Many houses have a loft that is good for storage but has no stairs. Their owners need a safe way up that takes no floor space when it is not in use. We want a folding attic ladder that stows on an insulated ceiling hatch and comes assembled in its own frame, for two fitters to lift in and fix to the joists.

One person at a time climbs it, often with a box in hand. The user opens and shuts it from the floor with our standard pole, whose hook needs a 16 mm hole. The hatch must not drop when it is released. The room below is heated; the loft is dry but ranges from -10 to 40 °C. One long side must take our accessory handrail, at the five M6 points on its drawing.

We plan 30,000 a year. We make building components in timber, board, sheet metal, tube, aluminium profile, plastics and rubber, with joining and coating of all of these. Regular suppliers cover castings, wire goods, gas struts, glass and hardware.

| Item | Target or limit |
|---|---|
| Ceiling opening (given) | 1,180 × 720 mm |
| Floor to ceiling (given) | 2,645 mm; must also suit rooms down to 2,600 mm |
| Height above ceiling face, shut | at most 550 mm |
| Feet, from hinge end of frame | at most 1,500 mm |
| Slope | at most 75° |
| Treads | at least 70 mm deep and 300 mm clear; at most 250 mm rise between them |
| Rated load (EN 14975) | 150 kg, on any tread |
| Proof load | 2,600 N on any tread, no break |
| Hand force at the hatch | at most 120 N |
| Heat loss of the hatch | at most 1.6 W/m²K |
| Mass | at most 35 kg |
| Works cost | at most €95 |

The designer's answer:

**Slope, length and reach**

A frame of 1160 × 700 mm leaves 10 mm a side for packing in the opening. With 20 mm boards it is 1120 × 660 mm clear inside.

At 60° the feet would land about 1730 mm from the hinge end, which is too far. I take 68°. The ladder is then 2834 mm long and its toes stand 1311 mm out. Twelve treads at 235 mm along the stiles rise 235 × sin 68° = 218 mm each.

**Three sections, folded in a zigzag**

Two sections would be 1417 mm long and cannot pass a 1120 mm frame. Four would fit, but a third fold adds four straps, two rivets and eight screws to the cost. A concertina ladder stows lower, but needs pivots at every tread, and the 550 mm allowed above the ceiling makes that unnecessary. So there are three sections, of 940, 960 and about 930 mm.

The upper fold pivots at the climbing edge of the stiles and the lower one at the rear edge, so the sections stack flat. Open, the stile ends butt together. A climber's weight closes the lower fold on its ends, while the upper fold works as a pin.

**Pine for what is climbed on**

Aluminium profiles would save mass that the 35 kg limit does not ask for, at a higher price. Pine also lets the fitter saw the bottom stiles to the room and push on separate rubber feet.

- Treads are 80 × 30 mm with round noses, 338 mm clear. 1500 N at mid-span gives 1500 × 338/4 = 127 Nm, or 12.5 MPa. Structural pine is commonly graded at 24 MPa. The proof load sets the thickness: 12.5 × 2600/1500 = 22 MPa, where 28 mm would reach 25.
- Stiles are 80 × 27 mm. The treads' dovetail sockets are 12 mm deep and leave 15 mm. The ninth tread loads the lower two sections worst: 1500 × 364 × 308/672 = 250 Nm, shared by two stiles, is about 8 MPa in that 15 mm.

**Folds that forgive the width of the sections**

Each fold has two 3 mm steel straps a side, on an 8 mm shoulder rivet. With 1500 N on the ninth tread, the upper fold takes 1500 × 308/672 = 688 N. This acts about 350 mm from where the lower fold's ends press together, which makes 241 Nm. That is 120 Nm a side, or about 1.7 kN in the straps over a lever of some 70 mm.

The tread shoulders set each section's width, within 0.3 mm at each end, so two sections can differ by 1.2 mm. The rivet is the one made for the 4 mm stays. On it a 3 mm strap floats 0.8 mm either way, which takes up 1.6 mm and saves a third rivet type. A 1.5 mm relief in the stile's corner gives the inner strap's eye room to swing.

**A hatch that moves clear of its seal**

The hatch has an 11 mm lip under a rebate in the frame, with a seal between them squeezed from 10 to 7 mm. A plain hinge inside the frame would turn the rear lip up into the rebate. Two links a side carry the rear edge 71 mm along and 46 mm down instead.

**Stays that stop the hatch at 68°**

A climber at the upper fold puts nearly all of the 1500 N on it. This acts 475 mm from the point about which the links turn the hatch, and the stays act at 379 mm: 1500 × 475/379 = 1880 N, or 940 N a stay.

Each stay is two 25 × 4 mm bars with a knee. A stud on the upper bar meets the lower bar's edge 18° before they are in line, so the knee folds again without a release. The bars lie face to face at the stud, which is therefore loaded close to its root. Below it the lower bar ramps 23 mm inward, to carry the spring clear of the frame's fittings.

**Springs that hold the hatch up**

Gas struts cost more, and lose about a tenth of their force between 20 and -10 °C. I use two extension springs of 4.2 mm wire, 36 mm across, with 57 coils. Their rate is 81,500 × 4.2⁴/(8 × 31.8³ × 57) = 1.73 N/mm.

They are wound with 115 N of initial tension. Shut, each pulls 115 + 1.73 × 21.3 = 152 N; open, 115 + 1.73 × 228 = 509 N, say 510. Without the initial tension they would pull only 37 N shut, and the hatch would fall. A four-link chain and two holes in the stay allow the balance to be set, but one link less would pull 510 + 1.73 × 26 = 555 N, over the chain's rated 55 kg or 540 N. That setting needs a stronger chain.

**Panel and latch**

The hatch is 35 mm thick: two 3 mm fibreboard skins on pine rails and polystyrene. Pine lies under every bracket screw. About 64% of the area is foam, at 0.95 W/m²K, and 36% pine, at 2.1, which together make about 1.4. A hollow panel would lose the foam's share.

The pole turns an eye with an 18 mm hole. Its cam draws a sprung bolt back 9.9 mm. The bolt stands 7 mm into a steel strike plate, and its bevelled nose snaps in on closing.

**Making 30,000 a year**

- Boards, rails and stiles: planed, crosscut, routed and drilled. Socket ends are round, to suit the cutter.
- Skins and foam: rectangles cut from sheet, the skins drilled, and glued up in a press.
- Straps, links, stays and brackets: stamped from S355 strip, bent where needed and powder coated. The stays' stamped edges are brushed before coating. Bends have an inner radius of one thickness.
- Bolt, cam and roses: moulded in glass-filled nylon. Feet: moulded EPDM rubber. All have draft.
- Rivets, studs and stay bushes: cold-headed steel.
- Seal: one extruded EPDM section, mitred at the corners.
- Bought: M6 screws, tee nuts, washers, tapping and wood screws, nails, chain and the latch's spring pin.

**Order of assembly**

1. Glue and nail the frame; fit tee nuts, plugs, stay bushes and strike plate.
2. Glue up the hatch. Slide in latch spring, bolt and cam from its free edge, then fit face plate, roses, eye and seal.
3. Rivet the hinges and stays. Screw hinges and ladder brackets to the hatch, and hang it in the frame.
4. Fit the spring anchors and stays.
5. Glue the three sections, join them with the straps, add the feet, and bolt the ladder to its brackets.
6. Hook on spring hooks and chains, then the springs, from the ladder's side.

**Check against the brief**

- Opening: met, 1160 × 700 mm; tee nuts stand 1.3 mm proud on the long sides. The screws into the joists are not in the model yet; their size and places are to be worked out.
- Room height: met at 2645 mm. For 2600 mm the stiles lose 49 mm and the feet still clear the lowest tread.
- Height above ceiling: met, 476 mm of 550, at the tails of the folded stays; the ladder itself reaches about 350 mm.
- Reach: met, 1311 mm of 1500. Slope: met, 68° of 75°.
- Treads: met, 80 mm deep (at least 70), 338 mm clear (at least 300), 218 mm rise (at most 250). The end steps differ: 125 mm from the floor, and 263 mm from the top tread to the frame's upper edge. The buyer must be asked whether the 250 mm covers that last step.
- Rated load: to be tested. I estimate 290 MPa at the stay's knee, against a yield of 355.
- Proof load: not met at the lower straps, whose first screws come close to what the pine holds, and to be tested. Treads reach about 22 MPa of the pine's 24, and the stays' corners yield.
- Hand force: to be tested. I estimate 40 N to open and 95 N to start closing. A released hatch should come to rest about 19° open. Whether it drops on the way there is not shown; its speed must be worked out.
- Heat loss: about 1.4 W/m²K by sum; to be tested.
- Loft climate: pine, fibreboard, steel, EPDM, nylon and polystyrene suit a dry loft at -10 to 40 °C; the glue must still be chosen for it.
- Pole hook: met, 18 mm hole. Handrail: met, five M6 points on the near board.
- Mass: met, 29 kg of 35.
- Cost: not costed; to be worked out against the €95 before release. Pine, stamped strip, the shared rivet and one foot for both sides serve it.

**Weak spots to settle before release**

The model does not yet have the flatter lower straps called for here: it still has the shorter, steeper ones.

- The balance depends on the springs' initial tension, so the first springs must be measured. Their loops work at an estimated 74% of the wire's strength, so their fatigue life must be worked out, and the springs resized if it falls short.
- The first screw of each lower strap may see about 3 kN in the pine at the proof load, close to what the wood holds. Straps at a flatter angle must ease it, long enough to set their second nuts beyond the next tread, whose end is in the way; their shape is to be worked out. Treads 8 and 9 need proving.
- The stay bush relies on its clamped flange. Its spigot alone would press the pine with 940/(11 × 8) = 11 MPa. The clamp slackens as the pine dries, so a larger spigot is needed, its size to be worked out.
- The ladder brackets have round holes, which need closer drilling. In slots the screws would hold by friction alone, and a loose ladder would drop up to 66 mm toward the hatch under a climber. In the holes it can shift about 0.5 mm, but the screws still need retightening once the pine has dried.
- The feet are rubber, which costs more than polyethylene but slips less. Their soles are smooth, so the grip is to be tested.

design.py (build123d, millimetres) builds the pieces and their assembly, and ends with product, the parts list, where each made piece names the folder of its shop programs. Its other words: bodies: what moves as one, the first standing still; joins: how the copies of a body hold; joints: a tree, each at 0 in the pose drawn; flexible: thin and springy; stops: copies that meet at the end of a range; loops: pins that close a linkage; followers: pushed along until they touch; springs: their two ends; order: each copy with the way it comes from, and how far; show: about six seconds of the product at work; stands: false if it is held, hung or bolted down; mounted: what a wall, door or bench holds; bends: pressed aside as the other moves; carries: the load of its use; yearly: how many are made in a year; spec: the ratings, loads, sizes and flows of such a product; tolerances: datums, sizes and fits that matter, by piece. Part 1 of 2:

FILE: design.py
"""Three-section timber loft ladder on an insulated hatch, drawn open."""
from math import cos, degrees, radians, sin, sqrt, tan

from build123d import *


CEILING, SLOPE = 2645, 68
NEAR, FAR = -1, 1  # sign of y

# Frame. Places on it are (x, height above the ceiling), x from the hinge end.
FRAME_L, FRAME_W, FRAME_H, BOARD_T = 1160, 700, 140, 20  # packed into a ceiling opening of 1180 x 720
REBATE_W, REBATE_H = 10, 15
NAIL_Z, NAIL_PILOT = (40, 80, 120), 1.6
CORNERS = (-BOARD_T / 2, BOARD_T / 2 - FRAME_L)
SLOT_W, SLOT_H, SLOT_Z, SLOT_R = 66, 5, 20, 2.2
KEEPER_H, KEEPER_DEPTH = 13, 9  # pocket for the bolt's nose behind the strike plate
HANDRAIL_NUTS = [(-1068, 126), (-1042, 126), (-1083, 98), (-1029, 94), (-916, 84)]  # ready for the optional handrail
NUT_HOLE, NUT_T, WASHER_T = 7.7, 1.3, 1.6
SHANK_HOLE, NUT_DEPTH = 6.4, 11  # close clearance for M6 (ISO 273) in the stiles, right up to the nuts' barrels
PLUG_D, PLUG_T = 20, 4  # over the sunk tee nuts of hinges and anchors
WALL_Y = FRAME_W / 2 - BOARD_T

# Hatch. Places on it are (distance from its hinge edge, height above its loft face).
GAP, HATCH_T, SKIN_T, LIP_W, LIP_T = 4, 35, 3, 11, 8
HATCH_L, HATCH_W = FRAME_L - 2 * (BOARD_T + GAP), 2 * (WALL_Y - GAP)
CORE_T = HATCH_T - 2 * SKIN_T
RAIL_W, LATCH_RAIL_W, BATTEN_W = 45, 80, 60
LAP_L, LAP_T, LAP_R, GLUE = 15, 14, 6.5, 0.1  # half laps
SPAN = HATCH_W - 2 * RAIL_W
SEAL_W, SEAL_H, SEAL_WALL = 10.5, 10, 1.2  # a curled lip, squeezed 3 mm
GROOVE_W, GROOVE_DEPTH, SEAL_FOOT, SEAL_FOOT_T = 3, 5, 4, 2.9  # the seal's foot is glued in a groove
PILOT, PILOT_DEPTH, SKIN_HOLE, SCREW_L = 3.8, 28, 6, 30

# Ladder. Places on it are (distance down the stiles, distance from their middle toward the climber).
LADDER_W, STILE_D, STILE_T, STILE_R = 392, 80, 27, 2
TOP_L, MIDDLE_L, LADDER_AT = 940, 960, (50, 106)
TREAD_D, TREAD_T, FIRST_TREAD, PITCH, TREADS = 80, 30, 130, 235, 12
DOVETAIL_W, DOVETAIL_L, DOVETAIL_ANGLE = 22, 12, 76
TREAD_L = LADDER_W - 2 * STILE_T
SHOULDER_TOL = 0.3  # plus or minus on each shoulder of a tread
FOOT_WALL, FOOT_HEEL, FOOT_KNEE, FOOT_PLAY, FOOT_DRAFT = 3, 18, 13, 0.5, 0.5
FOOT_SCREW, FOOT_PILOT, FOOT_HOLE, FOOT_SINK = 20, 2.6, 4.2, 8.6
FOOT_SCREW_AT = (12, 15)  # in each foot's far side: below the rim, ahead of the middle

# Steelwork; bends have an inner radius of one thickness
T, STAY_T, CRANK_ANGLE, PLAY = 3, 4, 30, 0.3
M6_HOLE, CLOSE_HOLE, PIVOT_HOLE, LINK_HOLE, TAIL_HOLE, SINK_D = 6.6, 6.4, 8.4, 8.2, 6.2, 9.2
RIVET_D, RIVET_HEAD, RIVET_RIM, RIVET_RISE, TAIL_D = 8, 13, 0.6, 2.6, 6
STRAP_W, STRAP_HOLES, STRAP_ANGLE, STRAP_CRANK_AT = 25, (38, 102), 34, 19
STRAP_PLAY = PLAY + (STAY_T - T) / 2  # the outer strap floats on a rivet of the stays' size, for sections of unlike width
RELIEF_W, RELIEF_DEPTH = STRAP_W + 2, 1.5  # in the stile's corner under the outer strap, where the inner strap's eye swings
LONG_PIVOT, SHORT_PIVOT = (-248, 74), (-131, 97)  # on the frame
LONG_EYE, SHORT_EYE = (54, 20), (8, 32)  # on the hatch
PLATE_W, PLATE_SCREWS = 22, (-27, 93, 152)  # measured from the long link's pivot
LINK_W, LINK_CRANK, LINK_CRANK_AT = 19, 6, 11
ANGLE_L, ANGLE_H, ANGLE_FOOT, ANGLE_EAR, ANGLE_SCREWS, ANGLE_SCREW_Y = 135, 22, 32, 10, (75, 122), 304
STAY_PIVOT, STAY_EYE = (-596, 120), (610, 22)  # on the frame, on the hatch
STAY_W, UPPER_L, LOWER_L, SPRING_HOLES, SPRING_HOLE = 25, 352, 390, (42, 66), 7
STAY_CRANK, STAY_CRANK_AT, STAY_CRANK_ANGLE = 23, 68, 5.5
BUSH_D, BUSH_L, BUSH_PIN, BUSH_SPIGOT, BUSH_SEAT, BUSH_BORE = 28, 4, 11, 8, 8.5, 6.4  # its flange bears on the board and its spigot in it
STUD_D, STUD_L = 10, 10
MOUNT_L, MOUNT_H, MOUNT_SCREWS, MOUNT_SCREW_Y = 116, 36, (-44, 0, 44), 315
BRACKET_AT, BRACKET_ROOT, BRACKET_TIP, BRACKET_H, BRACKET_FOOT = (181, 717), 76, 42, 122, 36
RIB_W, RIB_H, RIB_INSET, RIB_Z = 3, 2, 10, (19, 105)  # the brackets' ribs end short of the bend
BRACKET_SCREWS, BRACKET_SCREW_Y = (-14, 14), 216
ANCHOR_AT, ANCHOR_W, ANCHOR_H, ANCHOR_SCREWS, ANCHOR_DROP = (-198, 134), 54, 35, (-14, 14), 14
NECK_W, NECK_L, HOOK_W, HOOK_L = 4.5, 4, 14, 5  # tee that holds the chain
CHAIN_D, CHAIN_P, CHAIN_W, CHAIN_N = 3, 26, 12, 4
SPRING_D, SPRING_COILS = 36, 57
SPRING_WIRE, SPRING_TENSION = 4.2, 115  # close-wound with that initial tension in N: 152 N shut, 510 N open
SPRING_FREE = SPRING_COILS * SPRING_WIRE + 2 * (SPRING_D - SPRING_WIRE)  # the coils and two full loops, to the middle of their wire
LOOP_R, LOOP_L, LOOP_LEG = 10, 22, 6

# Latch
FACE_L, FACE_H, FACE_T, FACE_R, FACE_SCREWS, FACE_HOLE, FACE_SINK = 300, 17, 2, 4, (-95, 95), 3.2, 6
FACE_PILOT, FACE_SCREW_L = 2, 16
STRIKE_L, STRIKE_H, STRIKE_SCREWS, STRIKE_PLAY = 110, 32, (-45, 45), 0.2  # let into the latch board above the rebate
LATCH_AT, LATCH_Z, LATCH_TURN = 34, -8.5, 45  # spindle from the free edge; middle of the bolt
BOLT_W, BOLT_BODY, BOLT_H, BOLT_FLOOR, BOLT_RIB, BOLT_NOSE, BOLT_TIP = 56, 64, 10, 4, 3, 11, 0.8
CAM_ARM, CAM_R, CAM_T = 14, 9, 4
ROSE_D, ROSE_T, HUB_D, HUB_L, HUB_BORE, HUB_HOLE = 22, 3, 15, 5, 11.6, 15.5
KEY_W, KEY_SLOT, EYE_D, EYE_HOLE, PIN_D = 10, (10.4, 3.4), 32, 18, 3
LATCH_SPRING_D, LATCH_WIRE, LATCH_COILS, LATCH_SPRING_L, LATCH_FREE = 8, 0.8, 11, 26, 35
THROW = CAM_ARM * sin(radians(LATCH_TURN))
BOLT_BACK = LATCH_AT + CAM_R + BOLT_RIB
STRIKE_Z = REBATE_H + STRIKE_H / 2

LOW, HIGH = (Align.CENTER, Align.CENTER, Align.MIN), (Align.CENTER, Align.CENTER, Align.MAX)
ALONG = Vector(-cos(radians(SLOPE)), 0, -sin(radians(SLOPE)))  # down the ladder
OUT = Vector(ALONG.Z, 0, -ALONG.X)  # toward the climber
LEAN = 90 - SLOPE


def on_frame(x, z):
    return Vector(x, 0, CEILING + z)


def when_shut(u, w):
    return on_frame(-BOARD_T - GAP - u, HATCH_T + w)


def elbow(a, arm_a, b, arm_b):
    """Where two arms from a and b meet, to the right of the line from a to b."""
    d, way = (b - a).length, (b - a).normalized()
    along = (arm_a**2 - arm_b**2 + d**2) / (2 * d)
    return a + way * along + Vector(way.Z, 0, -way.X) * sqrt(arm_a**2 - along**2)


def rounded(corners):
    """A face from corners (x, y, radius)."""
    with BuildSketch() as face:
        Polygon(*[c[:2] for c in corners], align=None)
        for x, y, r in corners:
            if r:
                fillet(face.vertices().sort_by_distance((x, y, 0))[0], r)
    return face.sketch


def box_corners(x0, y0, x1, y1, r=0):
    return [(x0, y0, r), (x1, y0, r), (x1, y1, r), (x0, y1, r)]


A, B, E, HOOK = on_frame(*LONG_PIVOT), on_frame(*SHORT_PIVOT), on_frame(*STAY_PIVOT), on_frame(*ANCHOR_AT)
LONG_L, SHORT_L = (when_shut(*LONG_EYE) - A).length, (when_shut(*SHORT_EYE) - B).length


def on_hatch(u, w, slope=SLOPE):
    """A place on the hatch, as the hinge links carry it at that slope."""
    def to(eye):
        return (ALONG * (eye[0] - u) + OUT * (eye[1] - w)).rotate(Axis.Y, SLOPE - slope)

    return elbow(A - to(LONG_EYE), LONG_L, B - to(SHORT_EYE), SHORT_L)


def lower_stay(slope=SLOPE):
    """The lower stay's foot, its knee and the hole that the spring pulls at."""
    foot = on_hatch(*STAY_EYE, slope)
    knee = elbow(E, UPPER_L, foot, LOWER_L)
    return foot, knee, foot + (knee - foot).normalized() * SPRING_HOLES[1]


def on_ladder(s, n):
    return on_hatch(LADDER_AT[0] + s, LADDER_AT[1] + n)


# The linkages, solved for the open hatch
EDGE, C, D = on_hatch(0, 0), on_hatch(*LONG_EYE), on_hatch(*SHORT_EYE)
F, KNEE, SPRING_EYE = lower_stay()
SWING = (D - B).get_angle(when_shut(*SHORT_EYE) - B)
STUD_AT = (STAY_W + STUD_D) / 2 / sin(radians((KNEE - E).get_angle(F - KNEE)))  # meets the lower bar's edge
STUD = KNEE + (KNEE - E).normalized() * STUD_AT
PULL = (SPRING_EYE - HOOK).normalized()
CHAIN_TOP = HOOK - PULL * (CHAIN_W / 2 - CHAIN_D)
SPRING_TOP = CHAIN_TOP + PULL * (CHAIN_N * CHAIN_P - SPRING_WIRE / 2)
LOOP_AT = SPRING_EYE - PULL * ((SPRING_HOLE - SPRING_WIRE) / 2 - PLAY + LOOP_R)  # centre of the hook's lower bend
SPRING_END = LOOP_AT - PULL * (LOOP_L + LOOP_R - SPRING_WIRE)
SPRING_L = (SPRING_END - SPRING_TOP).length
UPPER_JOINT, LOWER_JOINT = on_ladder(TOP_L, STILE_D / 2), on_ladder(TOP_L + MIDDLE_L, -STILE_D / 2)
SOLE = on_ladder(0, 0).Z / -ALONG.Z  # down the stiles' middle to the floor
SOLE_SHIFT = FOOT_WALL * tan(radians(LEAN))
BOTTOM_L = SOLE - FOOT_WALL / -ALONG.Z - TOP_L - MIDDLE_L
FOOT_H = FOOT_HEEL + (STILE_D / 2 + FOOT_WALL) * tan(radians(LEAN))
FOOT_SCREW_S = SOLE - FOOT_H + FOOT_SCREW_AT[0]
LOWER_FOLD = 180 - degrees((FOOT_WALL + FOOT_PLAY) / (BOTTOM_L - FOOT_H))  # until the feet lie on the middle stiles
TOE = STILE_D / 2 / -ALONG.Z - (FOOT_H - FOOT_KNEE) * -ALONG.X  # the stile's tip ends so far ahead of its middle

# Outer faces of the steel layers, from the frame inward
LINK_Y = WALL_Y - T - PLAY
ANGLE_Y = LINK_Y - LINK_CRANK + PLAY + T
UPPER_Y = WALL_Y - BUSH_L - PLAY
LOWER_Y = UPPER_Y - STAY_T - PLAY
MOUNT_Y = LOWER_Y - STAY_CRANK + PLAY + T
SPRING_Y = LOWER_Y - STAY_CRANK - STAY_T / 2

# Screw holes
PLATE_POINTS = [A + (B - A).normalized() * d for d in PLATE_SCREWS]
ANCHOR_POINTS = [HOOK + (dx, 0, -ANCHOR_DROP) for dx in ANCHOR_SCREWS]
SUNK_NUTS = [(p.X, p.Z - CEILING) for p in PLATE_POINTS + ANCHOR_POINTS]
RAIL_SCREWS = [(u, ANGLE_SCREW_Y) for u in ANGLE_SCREWS] + [(STAY_EYE[0] + du, MOUNT_SCREW_Y) for du in MOUNT_SCREWS]
BATTENS = [LADDER_AT[0] + s for s in BRACKET_AT]
BATTEN_SCREWS = [(u + du, BRACKET_SCREW_Y) for u in BATTENS for du in BRACKET_SCREWS]
SKIN_HOLES = [(u, side * y) for side in (NEAR, FAR) for u, y in RAIL_SCREWS + BATTEN_SCREWS]
CROSS = [(-LIP_W, RAIL_W), *[(u - BATTEN_W / 2, u + BATTEN_W / 2) for u in BATTENS], (HATCH_L - LATCH_RAIL_W, HATCH_L + LIP_W)]  # from, to
BAYS = [(a[1], b[0]) for a, b in zip(CROSS, CROSS[1:])]


def strap_holes(s, edge, way):
    """A strap's holes, from a pivot at s on the front (1) or rear (-1) edge, up (-1) or down (1) the stile."""
    return [(s + way * d * cos(radians(STRAP_ANGLE)), edge * (STILE_D / 2 - d * sin(radians(STRAP_ANGLE)))) for d in STRAP_HOLES]


SECTIONS = {  # start, length, holes
    "top": (0, TOP_L, [(s, 0) for s in BRACKET_AT] + strap_holes(TOP_L, 1, -1)),
    "middle": (TOP_L, MIDDLE_L, strap_holes(0, 1, 1) + strap_holes(MIDDLE_L, -1, -1)),
    "bottom": (TOP_L + MIDDLE_L, BOTTOM_L, strap_holes(0, -1, 1)),
}
RELIEVED = {"top": 1, "middle": -1}  # the edge on which the next section pivots
TREAD_AT = [FIRST_TREAD + i * PITCH for i in range(TREADS)]


# ---- Frame: boards lie with the inner face up at z = 0 and the lower edge at y = 0

def board_nuts(side):
    return [STAY_PIVOT] + (HANDRAIL_NUTS if side == NEAR else [])


def make_side_board(side):
    with BuildPart() as board:
        with Locations((-side * FRAME_L / 2, FRAME_H / 2)):
            Box(FRAME_L, FRAME_H, BOARD_T, align=HIGH)
        with BuildSketch():  # rebates for the hatch and the end boards
            with Locations((-side * FRAME_L / 2, REBATE_H / 2)):
                Rectangle(FRAME_L, REBATE_H)
            with Locations(*[(side * x, FRAME_H / 2) for x in CORNERS]):
                Rectangle(BOARD_T, FRAME_H)
        extrude(amount=-REBATE_W, mode=Mode.SUBTRACT)
        with Locations(*[(side * x, z) for x, z in board_nuts(side)]):
            Hole(NUT_HOLE / 2)
        with Locations((side * STAY_PIVOT[0], STAY_PIVOT[1])):
            Hole(BUSH_PIN / 2, BUSH_SEAT)
        with Locations(*[(side * x, z) for x in CORNERS for z in NAIL_Z]):
            Hole(NAIL_PILOT / 2)
        with Locations(*[Location((side * x, z, -BOARD_T), (180, 0, 0)) for x, z in SUNK_NUTS]):
            CounterBoreHole(NUT_HOLE / 2, PLUG_D / 2, PLUG_T + NUT_T)
    return board.part


def make_plug():
    with BuildPart() as plug:
        Cylinder(PLUG_D / 2 - GLUE / 2, PLUG_T, align=HIGH)
    return plug.part


END_L = FRAME_W - 2 * (BOARD_T - REBATE_W)
STRIKE_SEAT = box_corners(-STRIKE_L / 2 - STRIKE_PLAY, REBATE_H / 2, STRIKE_L / 2 + STRIKE_PLAY, REBATE_H + STRIKE_H + STRIKE_PLAY, FACE_R)


def make_end_board(keeper=False):
    with BuildPart() as board:
        with Locations((0, FRAME_H / 2)):
            Box(END_L, FRAME_H, BOARD_T, align=HIGH)
        with Locations((0, REBATE_H / 2)):
            Box(END_L, REBATE_H, REBATE_W, align=HIGH, mode=Mode.SUBTRACT)
        if keeper:
            for height, depth in (SLOT_H, BOARD_T), (KEEPER_H, KEEPER_DEPTH):
                with BuildSketch(), Locations((0, SLOT_Z + height / 2)):
                    RectangleRounded(SLOT_W, height, SLOT_R)
                extrude(amount=-depth, mode=Mode.SUBTRACT)
            extrude(rounded(STRIKE_SEAT), FACE_T, dir=(0, 0, -1), mode=Mode.SUBTRACT)
            with Locations(*[(x, STRIKE_Z) for x in STRIKE_SCREWS]):
                Hole(FACE_PILOT / 2, FACE_SCREW_L)
    return board.part


# ---- Hatch: x from the hinge edge, the loft face at z = 0

LIP_Z = LIP_T - HATCH_T


def make_outer_skin():
    with BuildPart() as skin:
        with Locations((HATCH_L / 2, 0)):
            Box(HATCH_L + 2 * LIP_W, HATCH_W + 2 * LIP_W, SKIN_T, align=HIGH)
        with Locations((HATCH_L - LATCH_AT, 0)):
            Hole(HUB_HOLE / 2)
    return skin.part


def make_inner_skin():
    with BuildPart() as skin:
        with Locations((HATCH_L / 2, 0)):
            Box(HATCH_L, HATCH_W, SKIN_T, align=HIGH)
        with Locations((HATCH_L - LATCH_AT, 0)):
            Hole(HUB_HOLE / 2)
        with Locations(*SKIN_HOLES):
            Hole(SKIN_HOLE / 2)
    return skin.part


def edge_cut():
    """What the step and the seal's groove take away round the hatch."""
    with BuildPart() as cut:
        with Locations((HATCH_L / 2, 0, LIP_Z)):
            Box(HATCH_L + 4 * LIP_W, HATCH_W + 4 * LIP_W, HATCH_T, align=LOW)
            Box(HATCH_L - 2 * GROOVE_DEPTH, HATCH_W - 2 * GROOVE_DEPTH, HATCH_T, align=LOW, mode=Mode.SUBTRACT)
        with Locations((HATCH_L / 2, 0, LIP_Z + GROOVE_W)):
            Box(HATCH_L, HATCH_W, HATCH_T, align=LOW, mode=Mode.SUBTRACT)
    return cut.part


def make_side_rail(hand):
    with BuildPart() as rail:
        with Locations((HATCH_L / 2, hand * (SPAN + RAIL_W + LIP_W) / 2, -SKIN_T)):
            Box(HATCH_L + 2 * LIP_W, RAIL_W + LIP_W, CORE_T, align=HIGH)
        add(edge_cut(), mode=Mode.SUBTRACT)
        with BuildSketch(Plane.XY.offset(-SKIN_T)):
            for start, end in CROSS:
                with Locations(((start + end) / 2, 0)):
                    RectangleRounded(end - start + 2 * GLUE, SPAN + 2 * LAP_L + 2 * GLUE, LAP_R)
        extrude(amount=-LAP_T, mode=Mode.SUBTRACT)
        with Locations(*[(u, hand * y) for u, y in RAIL_SCREWS]):
            Hole(PILOT / 2, PILOT_DEPTH)
    return rail.part


def cross_member(start, end):
    """A rail or batten, half-lapped into the side rails."""
    with BuildPart() as member:
        with Locations(((start + end) / 2, 0, -SKIN_T)):
            Box(end - start, SPAN, CORE_T, align=HIGH)
        with BuildSketch(Plane.XY.offset(-SKIN_T)), Locations(((start + end) / 2, 0)):
            RectangleRounded(end - start, SPAN + 2 * LAP_L, LAP_R)
        extrude(amount=-LAP_T)
    return member.part


def make_hinge_rail():
    with BuildPart() as rail:
        add(cross_member(*CROSS[0]))
        add(edge_cut(), mode=Mode.SUBTRACT)
    return rail.part


def make_batten():
    with BuildPart() as batten:
        add(cross_member(-BATTEN_W / 2, BATTEN_W / 2))
        with Locations(*[(du, side * BRACKET_SCREW_Y) for du in BRACKET_SCREWS for side in (NEAR, FAR)]):
            Hole(PILOT / 2, PILOT_DEPTH)
    return batten.part


POCKET_W, POCKET_L, POCKET_Z, POCKET_R = BOLT_BODY + 1, BOLT_BACK + THROW, LATCH_Z - BOLT_H / 2 - 0.2, 3.5
SEAT_AT, CHANNEL_W, SEAT_W, SEAT_L = BOLT_BACK + LATCH_SPRING_L, LATCH_SPRING_D + 1, 18, 8


def make_latch_rail():
    with BuildPart() as rail:
        add(cross_member(*CROSS[-1]))
        add(edge_cut(), mode=Mode.SUBTRACT)
        with BuildSketch(Plane.XY.offset(POCKET_Z)):  # bolt pocket, spring channel and spring seat
            with Locations((HATCH_L, 0)):
                RectangleRounded(2 * POCKET_L, POCKET_W, POCKET_R)
                Rectangle(2 * SEAT_AT, CHANNEL_W)
            with Locations((HATCH_L - SEAT_AT + SEAT_L / 2, 0)):
                RectangleRounded(SEAT_L, SEAT_W, POCKET_R)
        extrude(amount=HATCH_T, mode=Mode.SUBTRACT)
        with Locations((HATCH_L - LATCH_AT, 0)):
            Hole(HUB_HOLE / 2)
        with Locations(*[Location((HATCH_L, y, LATCH_Z), (0, 90, 0)) for y in FACE_SCREWS]):
            Hole(FACE_PILOT / 2, FACE_SCREW_L)
    return rail.part


def make_foam(bay):  # expanded polystyrene
    start, end = BAYS[bay]
    with BuildPart() as foam:
        with Locations(((start + end) / 2, 0, -SKIN_T)):
            Box(end - start, SPAN, CORE_T, align=HIGH)
    return foam.part


def seal_section():
    r = SEAL_H / 2
    with BuildSketch() as section:
        with Locations((SEAL_W - r, r)):
            Circle(r)
            Circle(r - SEAL_WALL, mode=Mode.SUBTRACT)
            Polygon((0, 0), (-r, r), (-r, -r), (0, -r), align=None, mode=Mode.SUBTRACT)
        Rectangle(SEAL_W - r, SEAL_WALL, align=Align.MIN)
        add(rounded([(0, 0, 0), (0, SEAL_FOOT_T, 0), (-SEAL_FOOT, SEAL_FOOT_T, 0.8), (-SEAL_FOOT, 0, 0.8)]))
    return section.sketch


def make_seal(length):
    with BuildPart() as seal:
        with BuildSketch(Plane.YZ):
            add(seal_section())
        extrude(amount=length, both=True)
        for end in -1, 1:  # mitres
            split(bisect_by=Plane((end * length / 2, 0, 0), z_dir=(-end, 1, 0)))
    return seal.part

# ---- Latch: x from the spindle toward the free edge, z as on the hatch. Spring, bolt and cam slide in from the edge.

def make_bolt():
    front, back, bottom = LATCH_AT + BOLT_NOSE, LATCH_AT - BOLT_BACK, LATCH_Z - BOLT_H / 2
    with BuildPart() as bolt:
        with BuildSketch(Plane.XY.offset(bottom)):
            with Locations(((back + LATCH_AT) / 2, 0)):  # its shoulders stop on the face plate
                RectangleRounded(BOLT_BACK, BOLT_BODY, POCKET_R)
            with Locations(((back + front) / 2, 0)):
                Rectangle(front - back, BOLT_W)
        extrude(amount=BOLT_H, taper=0.5)
        with BuildSketch(Plane.XY.offset(bottom + BOLT_H)):  # room for the cam, and coring between the nose's ribs
            with Locations(((LATCH_AT - CAM_R - BOLT_RIB) / 2, 0)):
                RectangleRounded(LATCH_AT + CAM_R - BOLT_RIB, BOLT_BODY - 2 * BOLT_RIB - 1, 2)
            with Locations((LATCH_AT, 0)), GridLocations(0, (BOLT_W - BOLT_RIB) / 3, 1, 3):
                Rectangle(2 * BOLT_NOSE + 2, (BOLT_W - 4 * BOLT_RIB) / 3)
        extrude(amount=BOLT_FLOOR - BOLT_H, taper=0.5, mode=Mode.SUBTRACT)
        with BuildSketch(Plane.XY.offset(bottom + BOLT_FLOOR)):
            SlotCenterPoint((THROW / 2, 0), (THROW, 0), HUB_BORE + 1)
        extrude(amount=-BOLT_FLOOR, taper=1, mode=Mode.SUBTRACT)
        split(bisect_by=Plane((front, 0, bottom + BOLT_TIP), z_dir=(-1, 0, -1)))  # lead-in
    return bolt.part


CAM_Z = LATCH_Z - BOLT_H / 2 + BOLT_FLOOR + 0.2


def make_cam():
    with BuildPart() as cam:
        with BuildSketch(Plane.XY.offset(CAM_Z)):
            SlotCenterToCenter(2 * CAM_ARM, 2 * CAM_R, rotation=90)
        extrude(amount=CAM_T, taper=0.5)
        with BuildSketch(Plane.XY.offset(CAM_Z)):
            Rectangle(*KEY_SLOT)
        extrude(amount=CAM_T, taper=-0.5, mode=Mode.SUBTRACT)
    return cam.part


def make_rose():
    """One in each face of the hatch carries the eye's key; the flange stands on z = 0."""
    with BuildPart() as rose:
        with BuildSketch():
            Circle(ROSE_D / 2)
            Rectangle(*KEY_SLOT, mode=Mode.SUBTRACT)
        extrude(amount=ROSE_T, taper=1)
        with BuildSketch():
            Circle(HUB_D / 2)
            Circle(HUB_BORE / 2, mode=Mode.SUBTRACT)
        extrude(amount=-HUB_L, taper=0.5)
    return rose.part


ROSE_PLAY = 0.1
PIN_Z, KEY_Z = ROSE_PLAY + ROSE_T + PIN_D / 2, -HATCH_T - ROSE_PLAY - ROSE_T
EYE_Z = KEY_Z - EYE_D / 2
KEY_OUTLINE = [(KEY_W / 2, PIN_Z + 6, 3), (KEY_W / 2, KEY_Z, 0), (EYE_D / 2, KEY_Z, 6), (EYE_D / 2, KEY_Z - EYE_D, EYE_D / 2 - 1)]


def mirrored(half):
    return half + [(-x, y, r) for x, y, r in reversed(half)]


def make_eye():  # for the pole's hook
    with BuildPart() as eye:
        extrude(rounded(mirrored(KEY_OUTLINE)), T, dir=(0, 0, 1))
        with Locations((0, EYE_Z)):
            Hole(EYE_HOLE / 2)
        with Locations((0, PIN_Z)):
            Hole(PIN_D / 2)
    return eye.part


PLATES = {  # window: height, length, and its middle above the plate's
    "face plate": dict(height=FACE_H, length=FACE_L, window=(BOLT_H + 0.6, BOLT_W + 1.2, 0), screws=FACE_SCREWS),
    "strike plate": dict(height=STRIKE_H, length=STRIKE_L, window=(BOLT_H + 1.6, BOLT_W + 6, HATCH_T + LATCH_Z - STRIKE_Z), screws=STRIKE_SCREWS),
}
WINDOW_R = 1


def latch_plate(height, length, window, screws):
    with BuildPart() as plate:
        with BuildSketch():
            RectangleRounded(height, length, FACE_R)
            with Locations((window[2], 0)):
                RectangleRounded(*window[:2], WINDOW_R, mode=Mode.SUBTRACT)
        extrude(amount=FACE_T)
        with Locations(*[(0, y, FACE_T) for y in screws]):
            CounterSinkHole(FACE_HOLE / 2, FACE_SINK / 2, counter_sink_angle=90)
    return plate.part


def make_face_plate():
    return latch_plate(**PLATES["face plate"])


def make_strike_plate():
    return latch_plate(**PLATES["strike plate"])


def coil(diameter, wire, length):
    with BuildPart() as spring:
        Cylinder(diameter / 2, length, align=LOW)
        Hole(diameter / 2 - wire)
    return spring.part


def make_latch_spring():
    return coil(LATCH_SPRING_D, LATCH_WIRE, LATCH_SPRING_L)


def make_spring():
    return coil(SPRING_D, SPRING_WIRE, SPRING_L)


def make_spring_hook():
    """A C of wire, along x from the centre of one bend to that of the other."""
    with BuildPart() as hook:
        with BuildLine():
            Line((LOOP_LEG, LOOP_R), (0, LOOP_R))
            CenterArc((0, 0), LOOP_R, 90, 180)
            Line((0, -LOOP_R), (LOOP_L, -LOOP_R))
            CenterArc((LOOP_L, 0), LOOP_R, -90, 180)
            Line((LOOP_L, LOOP_R), (LOOP_L - LOOP_LEG, LOOP_R))
        with BuildSketch(Plane.YZ.offset(LOOP_LEG)), Locations((LOOP_R, 0)):
            Circle(SPRING_WIRE / 2)
        sweep()
    return hook.part


# ---- Ladder: stiles lie along x with the inner face up at z = 0; hand is the sign of y toward the climber

NECK = DOVETAIL_W - 2 * DOVETAIL_L / tan(radians(DOVETAIL_ANGLE))
NOSE = (TREAD_D - TREAD_T) / 2  # from the tread's middle to the centre of its nose


def section_treads(section):
    start, length, _ = SECTIONS[section]
    return [s - start for s in TREAD_AT if start < s < start + length]


def make_stile(section, hand):
    start, length, holes = SECTIONS[section]
    with BuildPart() as stile:
        with BuildSketch(Plane.YZ), Locations((0, -STILE_T / 2)):
            RectangleRounded(STILE_D, STILE_T, STILE_R)
        extrude(amount=length + (STILE_D if section == "bottom" else 0))
        with BuildSketch():  # dovetail sockets, open at the rear edge
            for s in section_treads(section):
                with Locations(Location((s, 0), hand * SLOPE)), Locations((NOSE - TREAD_D / 2, 0)):
                    SlotCenterToCenter(TREAD_D, NECK)
        extrude(amount=-DOVETAIL_L, taper=DOVETAIL_ANGLE - 90, mode=Mode.SUBTRACT)
        with Locations(*[(s, hand * n) for s, n in holes]):
            CounterBoreHole(SHANK_HOLE / 2, NUT_HOLE / 2, NUT_DEPTH)
        if section in RELIEVED:
            pivot = hand * RELIEVED[section]
            with Locations(Location((length, pivot * STILE_D / 2, -STILE_T), -pivot * STRAP_ANGLE)):
                Box(STILE_D, RELIEF_W, RELIEF_DEPTH, align=LOW, mode=Mode.SUBTRACT)
        if section == "bottom":  # cut to the floor, with the tip taken off
            level = Vector(cos(radians(SLOPE)), hand * sin(radians(SLOPE)))
            floor = Plane((length, 0, -STILE_T / 2), z_dir=(level.Y * hand, -level.X * hand, 0))
            split(bisect_by=floor, keep=Keep.BOTTOM)
            split(bisect_by=Plane(floor.origin + level * TOE, z_dir=-level))
            with Locations((FOOT_SCREW_S - start, hand * FOOT_SCREW_AT[1])):
                Hole(FOOT_PILOT / 2)
    return stile.part


def make_tread():
    with BuildPart() as tread:
        with BuildSketch():
            SlotOverall(TREAD_D, TREAD_T)
        extrude(amount=TREAD_L / 2)
        with BuildSketch(Plane.XY.offset(TREAD_L / 2)):
            SlotCenterToCenter(2 * NOSE, NECK - 2 * GLUE)
        extrude(amount=DOVETAIL_L - GLUE, taper=DOVETAIL_ANGLE - 90)
        mirror(about=Plane.XY)
    return tread.part


# The foot's rim lies at z = 0, with +z up the stile and +x toward the climber.
FOOT_UP = Vector(cos(radians(SLOPE)), 0, sin(radians(SLOPE)))
FOOT_AHEAD = Vector(FOOT_UP.Z, 0, -FOOT_UP.X)
FOOT_SOLE = Vector(0, 0, -FOOT_H) - FOOT_AHEAD * SOLE_SHIFT
FOOT_SEAT = Plane((FOOT_SCREW_AT[1], -STILE_T / 2 - FOOT_PLAY - FOOT_WALL, -FOOT_SCREW_AT[0]), z_dir=(0, -1, 0))


def foot_block(wall, sole):
    with BuildPart() as block:
        with BuildSketch():
            RectangleRounded(STILE_D + 2 * wall, STILE_T + 2 * wall, STILE_R + min(wall, 1))
        extrude(amount=-2 * FOOT_H, taper=FOOT_DRAFT)
        split(bisect_by=Plane(FOOT_SOLE + FOOT_UP * sole, z_dir=FOOT_UP))
        split(bisect_by=Plane(FOOT_SOLE + FOOT_AHEAD * (TOE + wall), z_dir=-FOOT_AHEAD))
    return block.part


def make_foot(drilled=True):
    with BuildPart() as foot:
        add(foot_block(FOOT_PLAY + FOOT_WALL, 0))
        add(foot_block(FOOT_PLAY, FOOT_WALL), mode=Mode.SUBTRACT)
        if drilled:
            with Locations(FOOT_SEAT):
                CounterSinkHole(FOOT_HOLE / 2, FOOT_SINK / 2, 2 * FOOT_WALL, 90)
    return foot.part


# ---- Steelwork: bars lie along x from their first pivot, on z = 0

def strip(plane, points, width, t):
    """Sheet bent along a middle line, with its ends running on."""
    with BuildPart() as sheet:
        with BuildSketch(plane):
            with BuildLine():
                FilletPolyline(*points, radius=1.5 * t)
                offset(amount=t / 2)
            make_face()
        extrude(amount=width, both=True)
    return sheet.part


def sink_d(t):
    """The countersink that a rivet's tail is set in, T from its shoulder."""
    return SINK_D + 2 * (t - T)


def bar(width, holes, crank=None, sunk=(), t=T):
    """A round-ended bar from its first hole to its last; holes (x, d), crank (start, offset, angle), sunk: rivet tails."""
    first, last = min(x for x, _ in [*holes, *sunk]), max(x for x, _ in [*holes, *sunk])
    with BuildPart() as part:
        with BuildSketch():
            SlotCenterPoint(((first + last) / 2, 0), (last, 0), width)
        extrude(amount=t + (crank[1] if crank else 0))
        if crank:
            start, step, slant = crank
            x0 = start + 1.5 * t * tan(radians(slant / 2))
            x1 = x0 + step / tan(radians(slant))
            add(strip(Plane.XZ, [(first - width, t / 2), (x0, t / 2), (x1, step + t / 2), (last + width, step + t / 2)], width, t), mode=Mode.INTERSECT)
        for x, d in holes:
            with Locations((x, 0)):
                Hole(d / 2)
        for x, d in sunk:
            with Locations(Location((x, 0), (180, 0, 0))):
                CounterSinkHole(d / 2, sink_d(t) / 2, counter_sink_angle=90)
    return part.part


BARS = {
    "inner strap": dict(width=STRAP_W, holes=[(x, CLOSE_HOLE) for x in STRAP_HOLES], sunk=[(0, TAIL_HOLE)]),
    "outer strap": dict(width=STRAP_W, holes=[(0, PIVOT_HOLE)] + [(x, CLOSE_HOLE) for x in STRAP_HOLES], crank=(STRAP_CRANK_AT, T + STRAP_PLAY, CRANK_ANGLE)),
    "hinge plate": dict(width=PLATE_W, holes=[(x, CLOSE_HOLE) for x in PLATE_SCREWS], sunk=[(0, TAIL_HOLE), ((B - A).length, TAIL_HOLE)]),
    "long link": dict(width=LINK_W, holes=[(0, LINK_HOLE), (LONG_L, LINK_HOLE)], crank=(LINK_CRANK_AT, LINK_CRANK, CRANK_ANGLE)),
    "short link": dict(width=LINK_W, holes=[(0, LINK_HOLE), (SHORT_L, LINK_HOLE)], crank=(LINK_CRANK_AT, LINK_CRANK, CRANK_ANGLE)),
    "upper stay": dict(width=STAY_W, t=STAY_T, holes=[(0, BUSH_PIN + 0.4)], sunk=[(UPPER_L, TAIL_HOLE), (UPPER_L + STUD_AT, TAIL_HOLE)]),
    "lower stay": dict(width=STAY_W, t=STAY_T, holes=[(0, PIVOT_HOLE), (LOWER_L, PIVOT_HOLE)] + [(LOWER_L - d, SPRING_HOLE) for d in SPRING_HOLES],
                       crank=(STAY_CRANK_AT, STAY_CRANK, STAY_CRANK_ANGLE)),
}


def make_inner_strap():
    return bar(**BARS["inner strap"])


def make_outer_strap():
    return bar(**BARS["outer strap"])


def make_hinge_plate():
    return bar(**BARS["hinge plate"])


def make_long_link():
    return bar(**BARS["long link"])


def make_short_link():
    return bar(**BARS["short link"])


def make_upper_stay():
    return bar(**BARS["upper stay"])


def make_lower_stay():
    return bar(**BARS["lower stay"])


# Angles: the foot lies on z = 0 and runs toward -y, the web stands behind y = 0. Corners and holes are (x, distance
# from the heel, radius or diameter); the web's corners run from +x to -x.
KNUCKLE = 2 * T
ANCHOR_REACH = WALL_Y - SPRING_Y
TAPER = (BRACKET_ROOT - BRACKET_TIP) / 2 / (BRACKET_H - 2 * KNUCKLE)
BRACKET_RIBS = [[Vector(side * (BRACKET_TIP / 2 + (BRACKET_H - z) * TAPER - RIB_INSET), z) for z in RIB_Z] for side in (-1, 1)]  # along both edges


def hinge_angle(hand):
    (u0, w0), (u1, w1) = SHORT_EYE, LONG_EYE
    web = [(ANGLE_L, ANGLE_H, 5), (u1 + 2 * ANGLE_H, ANGLE_H, 20), (u0 - ANGLE_EAR, w0 + ANGLE_EAR + 3, ANGLE_EAR)]
    web = [(hand * x, z, r) for x, z, r in web][::hand]
    return dict(web=web, ends=(web[-1][0], web[0][0]), foot=ANGLE_FOOT, corner=5, sunk=[(hand * u0, w0), (hand * u1, w1)], sunk_side=1,
                foot_holes=[(hand * u, ANGLE_Y - ANGLE_SCREW_Y, SKIN_HOLE) for u in ANGLE_SCREWS])


ANGLES = {
    "near hinge angle": hinge_angle(1),
    "far hinge angle": hinge_angle(-1),
    "stay bracket": dict(web=mirrored([(MOUNT_L / 2, MOUNT_H, 4)]), ends=(-MOUNT_L / 2, MOUNT_L / 2), foot=HATCH_W / 2 - MOUNT_Y + T, corner=4,
                         sunk=[(0, STAY_EYE[1])], sunk_side=-1, foot_holes=[(x, MOUNT_SCREW_Y - MOUNT_Y + T, SKIN_HOLE) for x in MOUNT_SCREWS]),
    "ladder bracket": dict(web=mirrored([(BRACKET_ROOT / 2, 2 * KNUCKLE, 0), (BRACKET_TIP / 2, BRACKET_H, 10)]), ends=(-BRACKET_ROOT / 2, BRACKET_ROOT / 2),
                           foot=BRACKET_FOOT, corner=10, hole=LADDER_AT[1], ribs=BRACKET_RIBS,
                           foot_holes=[(x, BRACKET_SCREW_Y - LADDER_W / 2, SKIN_HOLE) for x in BRACKET_SCREWS]),
    "spring anchor": dict(web=mirrored([(ANCHOR_W / 2, 2 * KNUCKLE, 0), (HOOK_W / 2 + 2, ANCHOR_REACH - NECK_L / 2, 2), (NECK_W / 2, ANCHOR_REACH - NECK_L / 2, 0),
                                        (NECK_W / 2, ANCHOR_REACH + NECK_L / 2, 0), (HOOK_W / 2, ANCHOR_REACH + NECK_L / 2, 1.5),
                                        (HOOK_W / 2, ANCHOR_REACH + NECK_L / 2 + HOOK_L, 2)]),
                          ends=(-ANCHOR_W / 2, ANCHOR_W / 2), foot=ANCHOR_H, corner=10, foot_holes=[(x, ANCHOR_DROP + T / 2, M6_HOLE) for x in ANCHOR_SCREWS]),
}


def angle(web, ends, foot, corner, foot_holes, sunk=(), sunk_side=1, hole=None, ribs=()):
    x0, x1 = ends
    with BuildPart() as part:
        with BuildSketch(Plane.YZ.offset(x0)), Locations((-KNUCKLE, KNUCKLE)):  # the bend
            Circle(KNUCKLE)
            Circle(T, mode=Mode.SUBTRACT)
            Rectangle(KNUCKLE, KNUCKLE, align=(Align.MIN, Align.MAX), mode=Mode.INTERSECT)
        extrude(amount=x1 - x0)
        with BuildSketch():
            add(rounded([(x0, -KNUCKLE, 0), (x0, -foot, corner), (x1, -foot, corner), (x1, -KNUCKLE, 0)]))
            for x, y, d in foot_holes:
                with Locations((x, -y)):
                    Circle(d / 2, mode=Mode.SUBTRACT)
        extrude(amount=T)
        with BuildSketch(Plane.XZ):
            add(rounded([(x1, KNUCKLE, 0), *web, (x0, KNUCKLE, 0)]))
            if hole:
                with Locations((0, hole)):
                    Circle(M6_HOLE / 2, mode=Mode.SUBTRACT)
        extrude(amount=T)
        for a, b in ribs:
            for depth, mode in (T, Mode.ADD), (0, Mode.SUBTRACT):
                with BuildSketch(Plane.XZ.offset(depth)):
                    SlotCenterPoint((a + b) / 2, b, RIB_W + 2 * RIB_H)
                extrude(amount=RIB_H, taper=45, mode=mode)
        for x, z in sunk:
            with Locations(Plane((x, min(0, sunk_side * T), z), z_dir=(0, sunk_side, 0))):
                CounterSinkHole(TAIL_HOLE / 2, SINK_D / 2, T, 90)
    return part.part


def make_hinge_angle(name):
    return angle(**ANGLES[name])


def make_stay_bracket():
    return angle(**ANGLES["stay bracket"])


def make_ladder_bracket():
    return angle(**ANGLES["ladder bracket"])


def make_spring_anchor():
    return angle(**ANGLES["spring anchor"])


# Rivet and stud: the shoulder stands on z = 0, and the tail is set into a countersink
SET_TAIL = [(TAIL_D / 2, 0), (TAIL_D / 2, (SINK_D - TAIL_D) / 2 - T), (SINK_D / 2, -T), (0, -T)]
STUD_PROFILE = [(STUD_D / 2, 0), (STUD_D / 2, STUD_L - 0.5), (STUD_D / 2 - 0.5, STUD_L), (0, STUD_L)]


def make_rivet(tail=SET_TAIL, t=T):
    """For a bar of thickness t."""
    neck = t + 2 * PLAY
    with BuildPart() as rivet:
        with BuildSketch(Plane.XZ):
            with BuildLine():
                Polyline((RIVET_HEAD / 2, neck + RIVET_RIM), (RIVET_HEAD / 2, neck), (RIVET_D / 2, neck), (RIVET_D / 2, 0), *tail, (0, neck + RIVET_RISE))
                TangentArc((0, neck + RIVET_RISE), (RIVET_HEAD / 2, neck + RIVET_RIM), tangent=(1, 0))
            make_face()
        revolve()
    return rivet.part


def make_stay_rivet(tail=SET_TAIL):
    return make_rivet(tail, STAY_T)


def make_stud(tail=SET_TAIL):
    with BuildPart() as stud:
        with BuildSketch(Plane.XZ):
            Polygon(*tail[::-1], *STUD_PROFILE, align=None)
        revolve()
    return stud.part


BUSH_TOP = BUSH_L + STAY_T + 2 * PLAY


def make_bush():
    with BuildPart() as bush:
        Cylinder(BUSH_D / 2, BUSH_L, align=LOW)
        with Locations((0, 0, -BUSH_SPIGOT)):
            Cylinder(BUSH_PIN / 2, BUSH_SPIGOT + BUSH_TOP, align=LOW)
        Hole(BUSH_BORE / 2)
    return bush.part


# ---- Bought parts

def make_screw(d, length, head, height, point=0):
    """Cross-recessed pan head, or countersunk if the height is 0."""
    top = [(head / 2, 0), (head / 2, 0.45 * height), (0.3 * head, height), (0, height)]
    with BuildPart() as screw:
        with BuildSketch(Plane.XZ):
            tip = [(0, -length), (0.1 * d, -length), (d / 2, point - length)] if point else [(0, -length), (0.4 * d, -length), (d / 2, 0.6 - length)]
            Polygon(*tip, *([(d / 2, 0), *top] if height else [(d / 2, (d - head) / 2), (head / 2, 0), (0, 0)]), align=None)
        revolve()
        with BuildSketch(Plane.XY.offset(height)):
            Rectangle(0.5 * head, 0.12 * head)
            Rectangle(0.12 * head, 0.5 * head)
        extrude(amount=-0.4 * d, mode=Mode.SUBTRACT)
    return screw.part


def make_washer():
    with BuildPart() as washer:
        Cylinder(9, WASHER_T, align=LOW)
        Hole(3.2)
    return washer.part


def make_tee_nut():  # the four prongs, sunk in the wood, are left undrawn
    with BuildPart() as nut:
        with BuildSketch():
            Circle(9.5)
            with PolarLocations(0, 4):
                Polygon((5.5, 0), (11, 0), (9.5, 6), align=None, mode=Mode.SUBTRACT)
        extrude(amount=NUT_T)
        with Locations((0, 0, NUT_T)):
            Cylinder(NUT_HOLE / 2, 12, align=HIGH)
        Hole(3)
    return nut.part


def make_nail():
    with BuildPart() as nail:
        with BuildSketch(Plane.XZ):
            Polygon((0, -40), (1, -36.8), (1, -2.2), (1.45, -1), (1.45, 0), (0, 0), align=None)
        revolve()
    return nail.part


def make_spring_pin():
    with BuildPart() as pin:
        Cylinder(PIN_D / 2, 16)
        Hole(PIN_D / 2 - 0.6)
        with Locations((0, PIN_D / 2)):
            Box(0.36, PIN_D, 16, mode=Mode.SUBTRACT)
    return pin.part


def make_chain():
    r = (CHAIN_W - CHAIN_D) / 2
    with BuildPart() as link:
        with BuildSketch(Plane.XZ, mode=Mode.PRIVATE) as ring:
            SlotOverall(CHAIN_P + CHAIN_D, 2 * r, rotation=90)
        with BuildSketch(), Locations((r, 0)):
            Circle(CHAIN_D / 2)
        sweep(path=ring.sketch.wire())
    return Part([Location((0, 0, CHAIN_P / 2 + i * (CHAIN_P - 0.02)), (0, 0, 90 * (i % 2))) * link.part.solid() for i in range(CHAIN_N)])


# ---- Places

SIDES = (NEAR, FAR)

HATCH = Plane(EDGE, x_dir=ALONG, z_dir=OUT).location  # its +y is the near side
LATCH = HATCH * Pos(HATCH_L - LATCH_AT, 0, 0)
STRIKE = Plane(on_frame(BOARD_T - FRAME_L - FACE_T, STRIKE_Z), x_dir=(0, 0, 1), z_dir=(1, 0, 0)).location


def across(point, y):
    return Vector(point.X, y, point.Z)


def inward(side, y, at, way=(1, 0, 0)):
    """On one side at distance y from the middle, z toward the middle."""
    return Plane(across(at, side * y), x_dir=way, z_dir=(0, -side, 0)).location


def outward(side, y, at, way=(1, 0, 0)):
    return inward(side, y, at, way) * Rot(180, 0, 0)


def ladder_holes(section):
    start, _, holes = SECTIONS[section]
    return [on_ladder(start + s, n) for s, n in holes]


STRAPS = [(UPPER_JOINT, ladder_holes("top")[3], ladder_holes("middle")[1]), (LOWER_JOINT, ladder_holes("middle")[3], ladder_holes("bottom")[1])]
STRAP_POINTS = [p for section in SECTIONS for p in ladder_holes(section)][len(BRACKET_AT):]
BRACKET_POINTS = ladder_holes("top")[:len(BRACKET_AT)]
OUTER_Y, INNER_Y = LADDER_W / 2, TREAD_L / 2
FEET = [Plane(across(on_ladder(SOLE - FOOT_H, 0), s * (OUTER_Y - STILE_T / 2)), x_dir=OUT, z_dir=-ALONG).location for s in SIDES]
LOOP_AXIS = PULL.cross(Vector(0, 1, 0))

if __name__ == "__main__":
    tread, foot, batten, rivet, stud, bush, spring, chain = make_tread(), make_foot(), make_batten(), make_rivet(), make_stud(), make_bush(), make_spring(), make_chain()
    long_seal, short_seal = make_seal(HATCH_L), make_seal(HATCH_W)
    inner_strap, outer_strap, plate, long_link, short_link = make_inner_strap(), make_outer_strap(), make_hinge_plate(), make_long_link(), make_short_link()
    upper, lower, mount, bracket, anchor = make_upper_stay(), make_lower_stay(), make_stay_bracket(), make_ladder_bracket(), make_spring_anchor()
    stay_rivet, hook, rose = make_stay_rivet(), make_spring_hook(), make_rose()
    nut, plug, washer, nail = make_tee_nut(), make_plug(), make_washer(), make_nail()
    short_screw, screw = (make_screw(6, length, 12, 4.6) for length in (16, 30))
    hatch_screw, face_screw, foot_screw = make_screw(5.5, SCREW_L, 10.5, 4.5, 4.4), make_screw(3, FACE_SCREW_L, 6, 0, 3.6), make_screw(4, FOOT_SCREW, 8, 0, 4.8)

    assembly = Compound(children=[
        inward(NEAR, WALL_Y, on_frame(0, 0), (-1, 0, 0)) * make_side_board(NEAR),  # Near board-1
        inward(FAR, WALL_Y, on_frame(0, 0)) * make_side_board(FAR),  # Far board-1
        Plane(on_frame(-BOARD_T, 0), x_dir=(0, -1, 0), z_dir=(-1, 0, 0)).location * make_end_board(),  # Hinge board-1
        Plane(on_frame(BOARD_T - FRAME_L, 0), x_dir=(0, 1, 0), z_dir=(1, 0, 0)).location * make_end_board(True),  # Latch board-1
        *[outward(s, FRAME_W / 2, on_frame(x, z)) * nail for s in SIDES for x in CORNERS for z in NAIL_Z],  # Nail
        *[outward(s, FRAME_W / 2, on_frame(*p)) * nut for s in SIDES for p in board_nuts(s)],  # Frame nut
        *[outward(s, FRAME_W / 2 - PLUG_T - NUT_T, on_frame(*p)) * nut for p in SUNK_NUTS for s in SIDES],  # Sunk nut
        *[outward(s, FRAME_W / 2, on_frame(*p)) * plug for p in SUNK_NUTS for s in SIDES],  # Plug
        STRIKE * make_strike_plate(),  # Strike plate-1
        *[STRIKE * Pos(0, y, FACE_T) * face_screw for y in STRIKE_SCREWS],  # Strike screw
        HATCH * Pos(0, 0, SKIN_T - HATCH_T) * make_outer_skin(),  # Outer skin-1
        HATCH * make_inner_skin(),  # Inner skin-1
        HATCH * make_side_rail(1),  # Near rail-1
        HATCH * make_side_rail(-1),  # Far rail-1
        HATCH * make_hinge_rail(),  # Hinge rail-1
        HATCH * make_latch_rail(),  # Latch rail-1
        *[HATCH * Pos(u, 0, 0) * batten for u in BATTENS],  # Batten
        HATCH * make_foam(0),  # Rear foam-1
        HATCH * make_foam(1),  # Middle foam-1
        HATCH * make_foam(2),  # Front foam-1
        *[HATCH * Location((HATCH_L / 2, -s * HATCH_W / 2, LIP_Z), 90 + 90 * s) * long_seal for s in SIDES],  # Long seal
        *[HATCH * Location((u, 0, LIP_Z), turn) * short_seal for u, turn in ((0, 90), (HATCH_L, -90))],  # Short seal
        LATCH * make_bolt(),  # Bolt-1
        LATCH * make_cam(),  # Cam-1
        *[LATCH * Location((0, 0, z), (turn, 0, 0)) * rose for z, turn in ((ROSE_PLAY, 0), (KEY_Z + ROSE_T, 180))],  # Rose
        LATCH * Location((0, T / 2, 0), (90, 0, 0)) * make_eye(),  # Eye-1
        LATCH * Location((0, 0, PIN_Z), (90, 0, 0)) * make_spring_pin(),  # Spring pin-1
        HATCH * Location((HATCH_L - SEAT_AT, 0, LATCH_Z), (0, 90, 0)) * make_latch_spring(),  # Latch spring-1
        HATCH * Location((HATCH_L, 0, LATCH_Z), (0, 90, 0)) * make_face_plate(),  # Face plate-1
        *[HATCH * Location((HATCH_L + FACE_T, y, LATCH_Z), (0, 90, 0)) * face_screw for y in FACE_SCREWS],  # Face screw
        inward(NEAR, INNER_Y, on_ladder(0, 0), ALONG) * make_stile("top", 1),  # Near top stile-1
        inward(FAR, INNER_Y, on_ladder(0, 0), ALONG) * make_stile("top", -1),  # Far top stile-1
        inward(NEAR, INNER_Y, on_ladder(TOP_L, 0), ALONG) * make_stile("middle", 1),  # Near middle stile-1
        inward(FAR, INNER_Y, on_ladder(TOP_L, 0), ALONG) * make_stile("middle", -1),  # Far middle stile-1
        inward(NEAR, INNER_Y, on_ladder(TOP_L + MIDDLE_L, 0), ALONG) * make_stile("bottom", 1),  # Near bottom stile-1
        inward(FAR, INNER_Y, on_ladder(TOP_L + MIDDLE_L, 0), ALONG) * make_stile("bottom", -1),  # Far bottom stile-1
        *[inward(FAR, 0, on_ladder(s, 0)) * tread for s in TREAD_AT],  # Tread
        *[place * foot for place in FEET],  # Foot
        *[place * FOOT_SEAT.offset(-0.3).location * foot_screw for place in FEET],  # Foot screw
        *[inward(s, INNER_Y, p, ALONG) * nut for p in BRACKET_POINTS + STRAP_POINTS for s in SIDES],  # Tee nut
        *[inward(s, OUTER_Y + 2 * T + STRAP_PLAY, pivot, up - pivot) * outer_strap for pivot, up, _ in STRAPS for s in SIDES],  # Outer strap
        *[outward(s, OUTER_Y, pivot, down - pivot) * inner_strap for pivot, _, down in STRAPS for s in SIDES],  # Inner strap
        *[outward(s, OUTER_Y + T, pivot) * stay_rivet for pivot, _, _ in STRAPS for s in SIDES],  # Strap rivet
        *[outward(s, OUTER_Y + T, p) * screw for p in STRAP_POINTS for s in SIDES],  # Strap screw
        *[HATCH * Location((u, -s * OUTER_Y, 0), 90 - 90 * s) * bracket for u in BATTENS for s in SIDES],  # Ladder bracket
        *[outward(s, OUTER_Y + T, p) * washer for p in BRACKET_POINTS for s in SIDES],  # Bracket washer
        *[outward(s, OUTER_Y + T + WASHER_T, p) * screw for p in BRACKET_POINTS for s in SIDES],  # Bracket screw
        *[HATCH * Pos(u, -s * y, T) * hatch_screw for u, y in RAIL_SCREWS + BATTEN_SCREWS for s in SIDES],  # Hatch screw
        *[inward(s, WALL_Y, A, B - A) * plate for s in SIDES],  # Hinge plate
        *[inward(s, LINK_Y, A, C - A) * long_link for s in SIDES],  # Long link
        *[inward(s, LINK_Y, B, D - B) * short_link for s in SIDES],  # Short link
        HATCH * Pos(0, ANGLE_Y, 0) * make_hinge_angle("near hinge angle"),  # Near hinge angle-1
        HATCH * Location((0, -ANGLE_Y, 0), 180) * make_hinge_angle("far hinge angle"),  # Far hinge angle-1
        *[inward(s, y - T, p) * rivet for p, y in ((A, WALL_Y), (B, WALL_Y), (C, ANGLE_Y), (D, ANGLE_Y)) for s in SIDES],  # Hinge rivet
        *[Plane(across(HOOK, s * WALL_Y) + (0, 0, T / 2), x_dir=(s, 0, 0), z_dir=(0, -s, 0)).location * anchor for s in SIDES],  # Spring anchor
        *[inward(s, WALL_Y - T, p) * short_screw for p in PLATE_POINTS + ANCHOR_POINTS for s in SIDES],  # Frame screw
        *[inward(s, WALL_Y, E) * bush for s in SIDES],  # Stay bush
        *[inward(s, WALL_Y - BUSH_TOP, E) * washer for s in SIDES],  # Stay washer
        *[inward(s, WALL_Y - BUSH_TOP - WASHER_T, E) * screw for s in SIDES],  # Stay screw
        *[inward(s, UPPER_Y, E, KNEE - E) * upper for s in SIDES],  # Upper stay
        *[inward(s, LOWER_Y, KNEE, F - KNEE) * lower for s in SIDES],  # Lower stay
        *[inward(s, UPPER_Y - STAY_T, STUD) * stud for s in SIDES],  # Stop stud
        *[HATCH * Location((STAY_EYE[0], -s * (MOUNT_Y - T), 0), 90 - 90 * s) * mount for s in SIDES],  # Stay bracket
        *[inward(s, y, p) * stay_rivet for p, y in ((KNEE, UPPER_Y - STAY_T), (F, MOUNT_Y - T)) for s in SIDES],  # Stay rivet
        *[Plane(across(CHAIN_TOP, s * SPRING_Y), x_dir=LOOP_AXIS, z_dir=PULL).location * chain for s in SIDES],  # Chain
        *[Plane(across(LOOP_AT, s * SPRING_Y), x_dir=-PULL, z_dir=LOOP_AXIS * -s).location * hook for s in SIDES],  # Spring hook
        *[Plane(across(SPRING_TOP, s * SPRING_Y), x_dir=LOOP_AXIS, z_dir=PULL).location * spring for s in SIDES],  # Spring
    ])


def names(piece, *numbers):
    return [f"{piece}-{n}" for n in numbers]


def run(piece, first, last):
    return names(piece, *range(first, last + 1))


def made(material, finish, *pieces):
    return {p: {"folder": p.lower().replace(" ", "_"), "material": material, "finish": finish} for p in pieces}


def hinge(name, on, moves, at, y, way=1, **more):
    return {"name": name, "type": "hinge", "on": on, "moves": moves, "at": across(at, y), "axis": [0, way, 0], **more}


def put(copies, way=None, travel=60, **more):
    return {"put": copies, **({"from": way, "travel": travel} if way is not None else {}), **more}
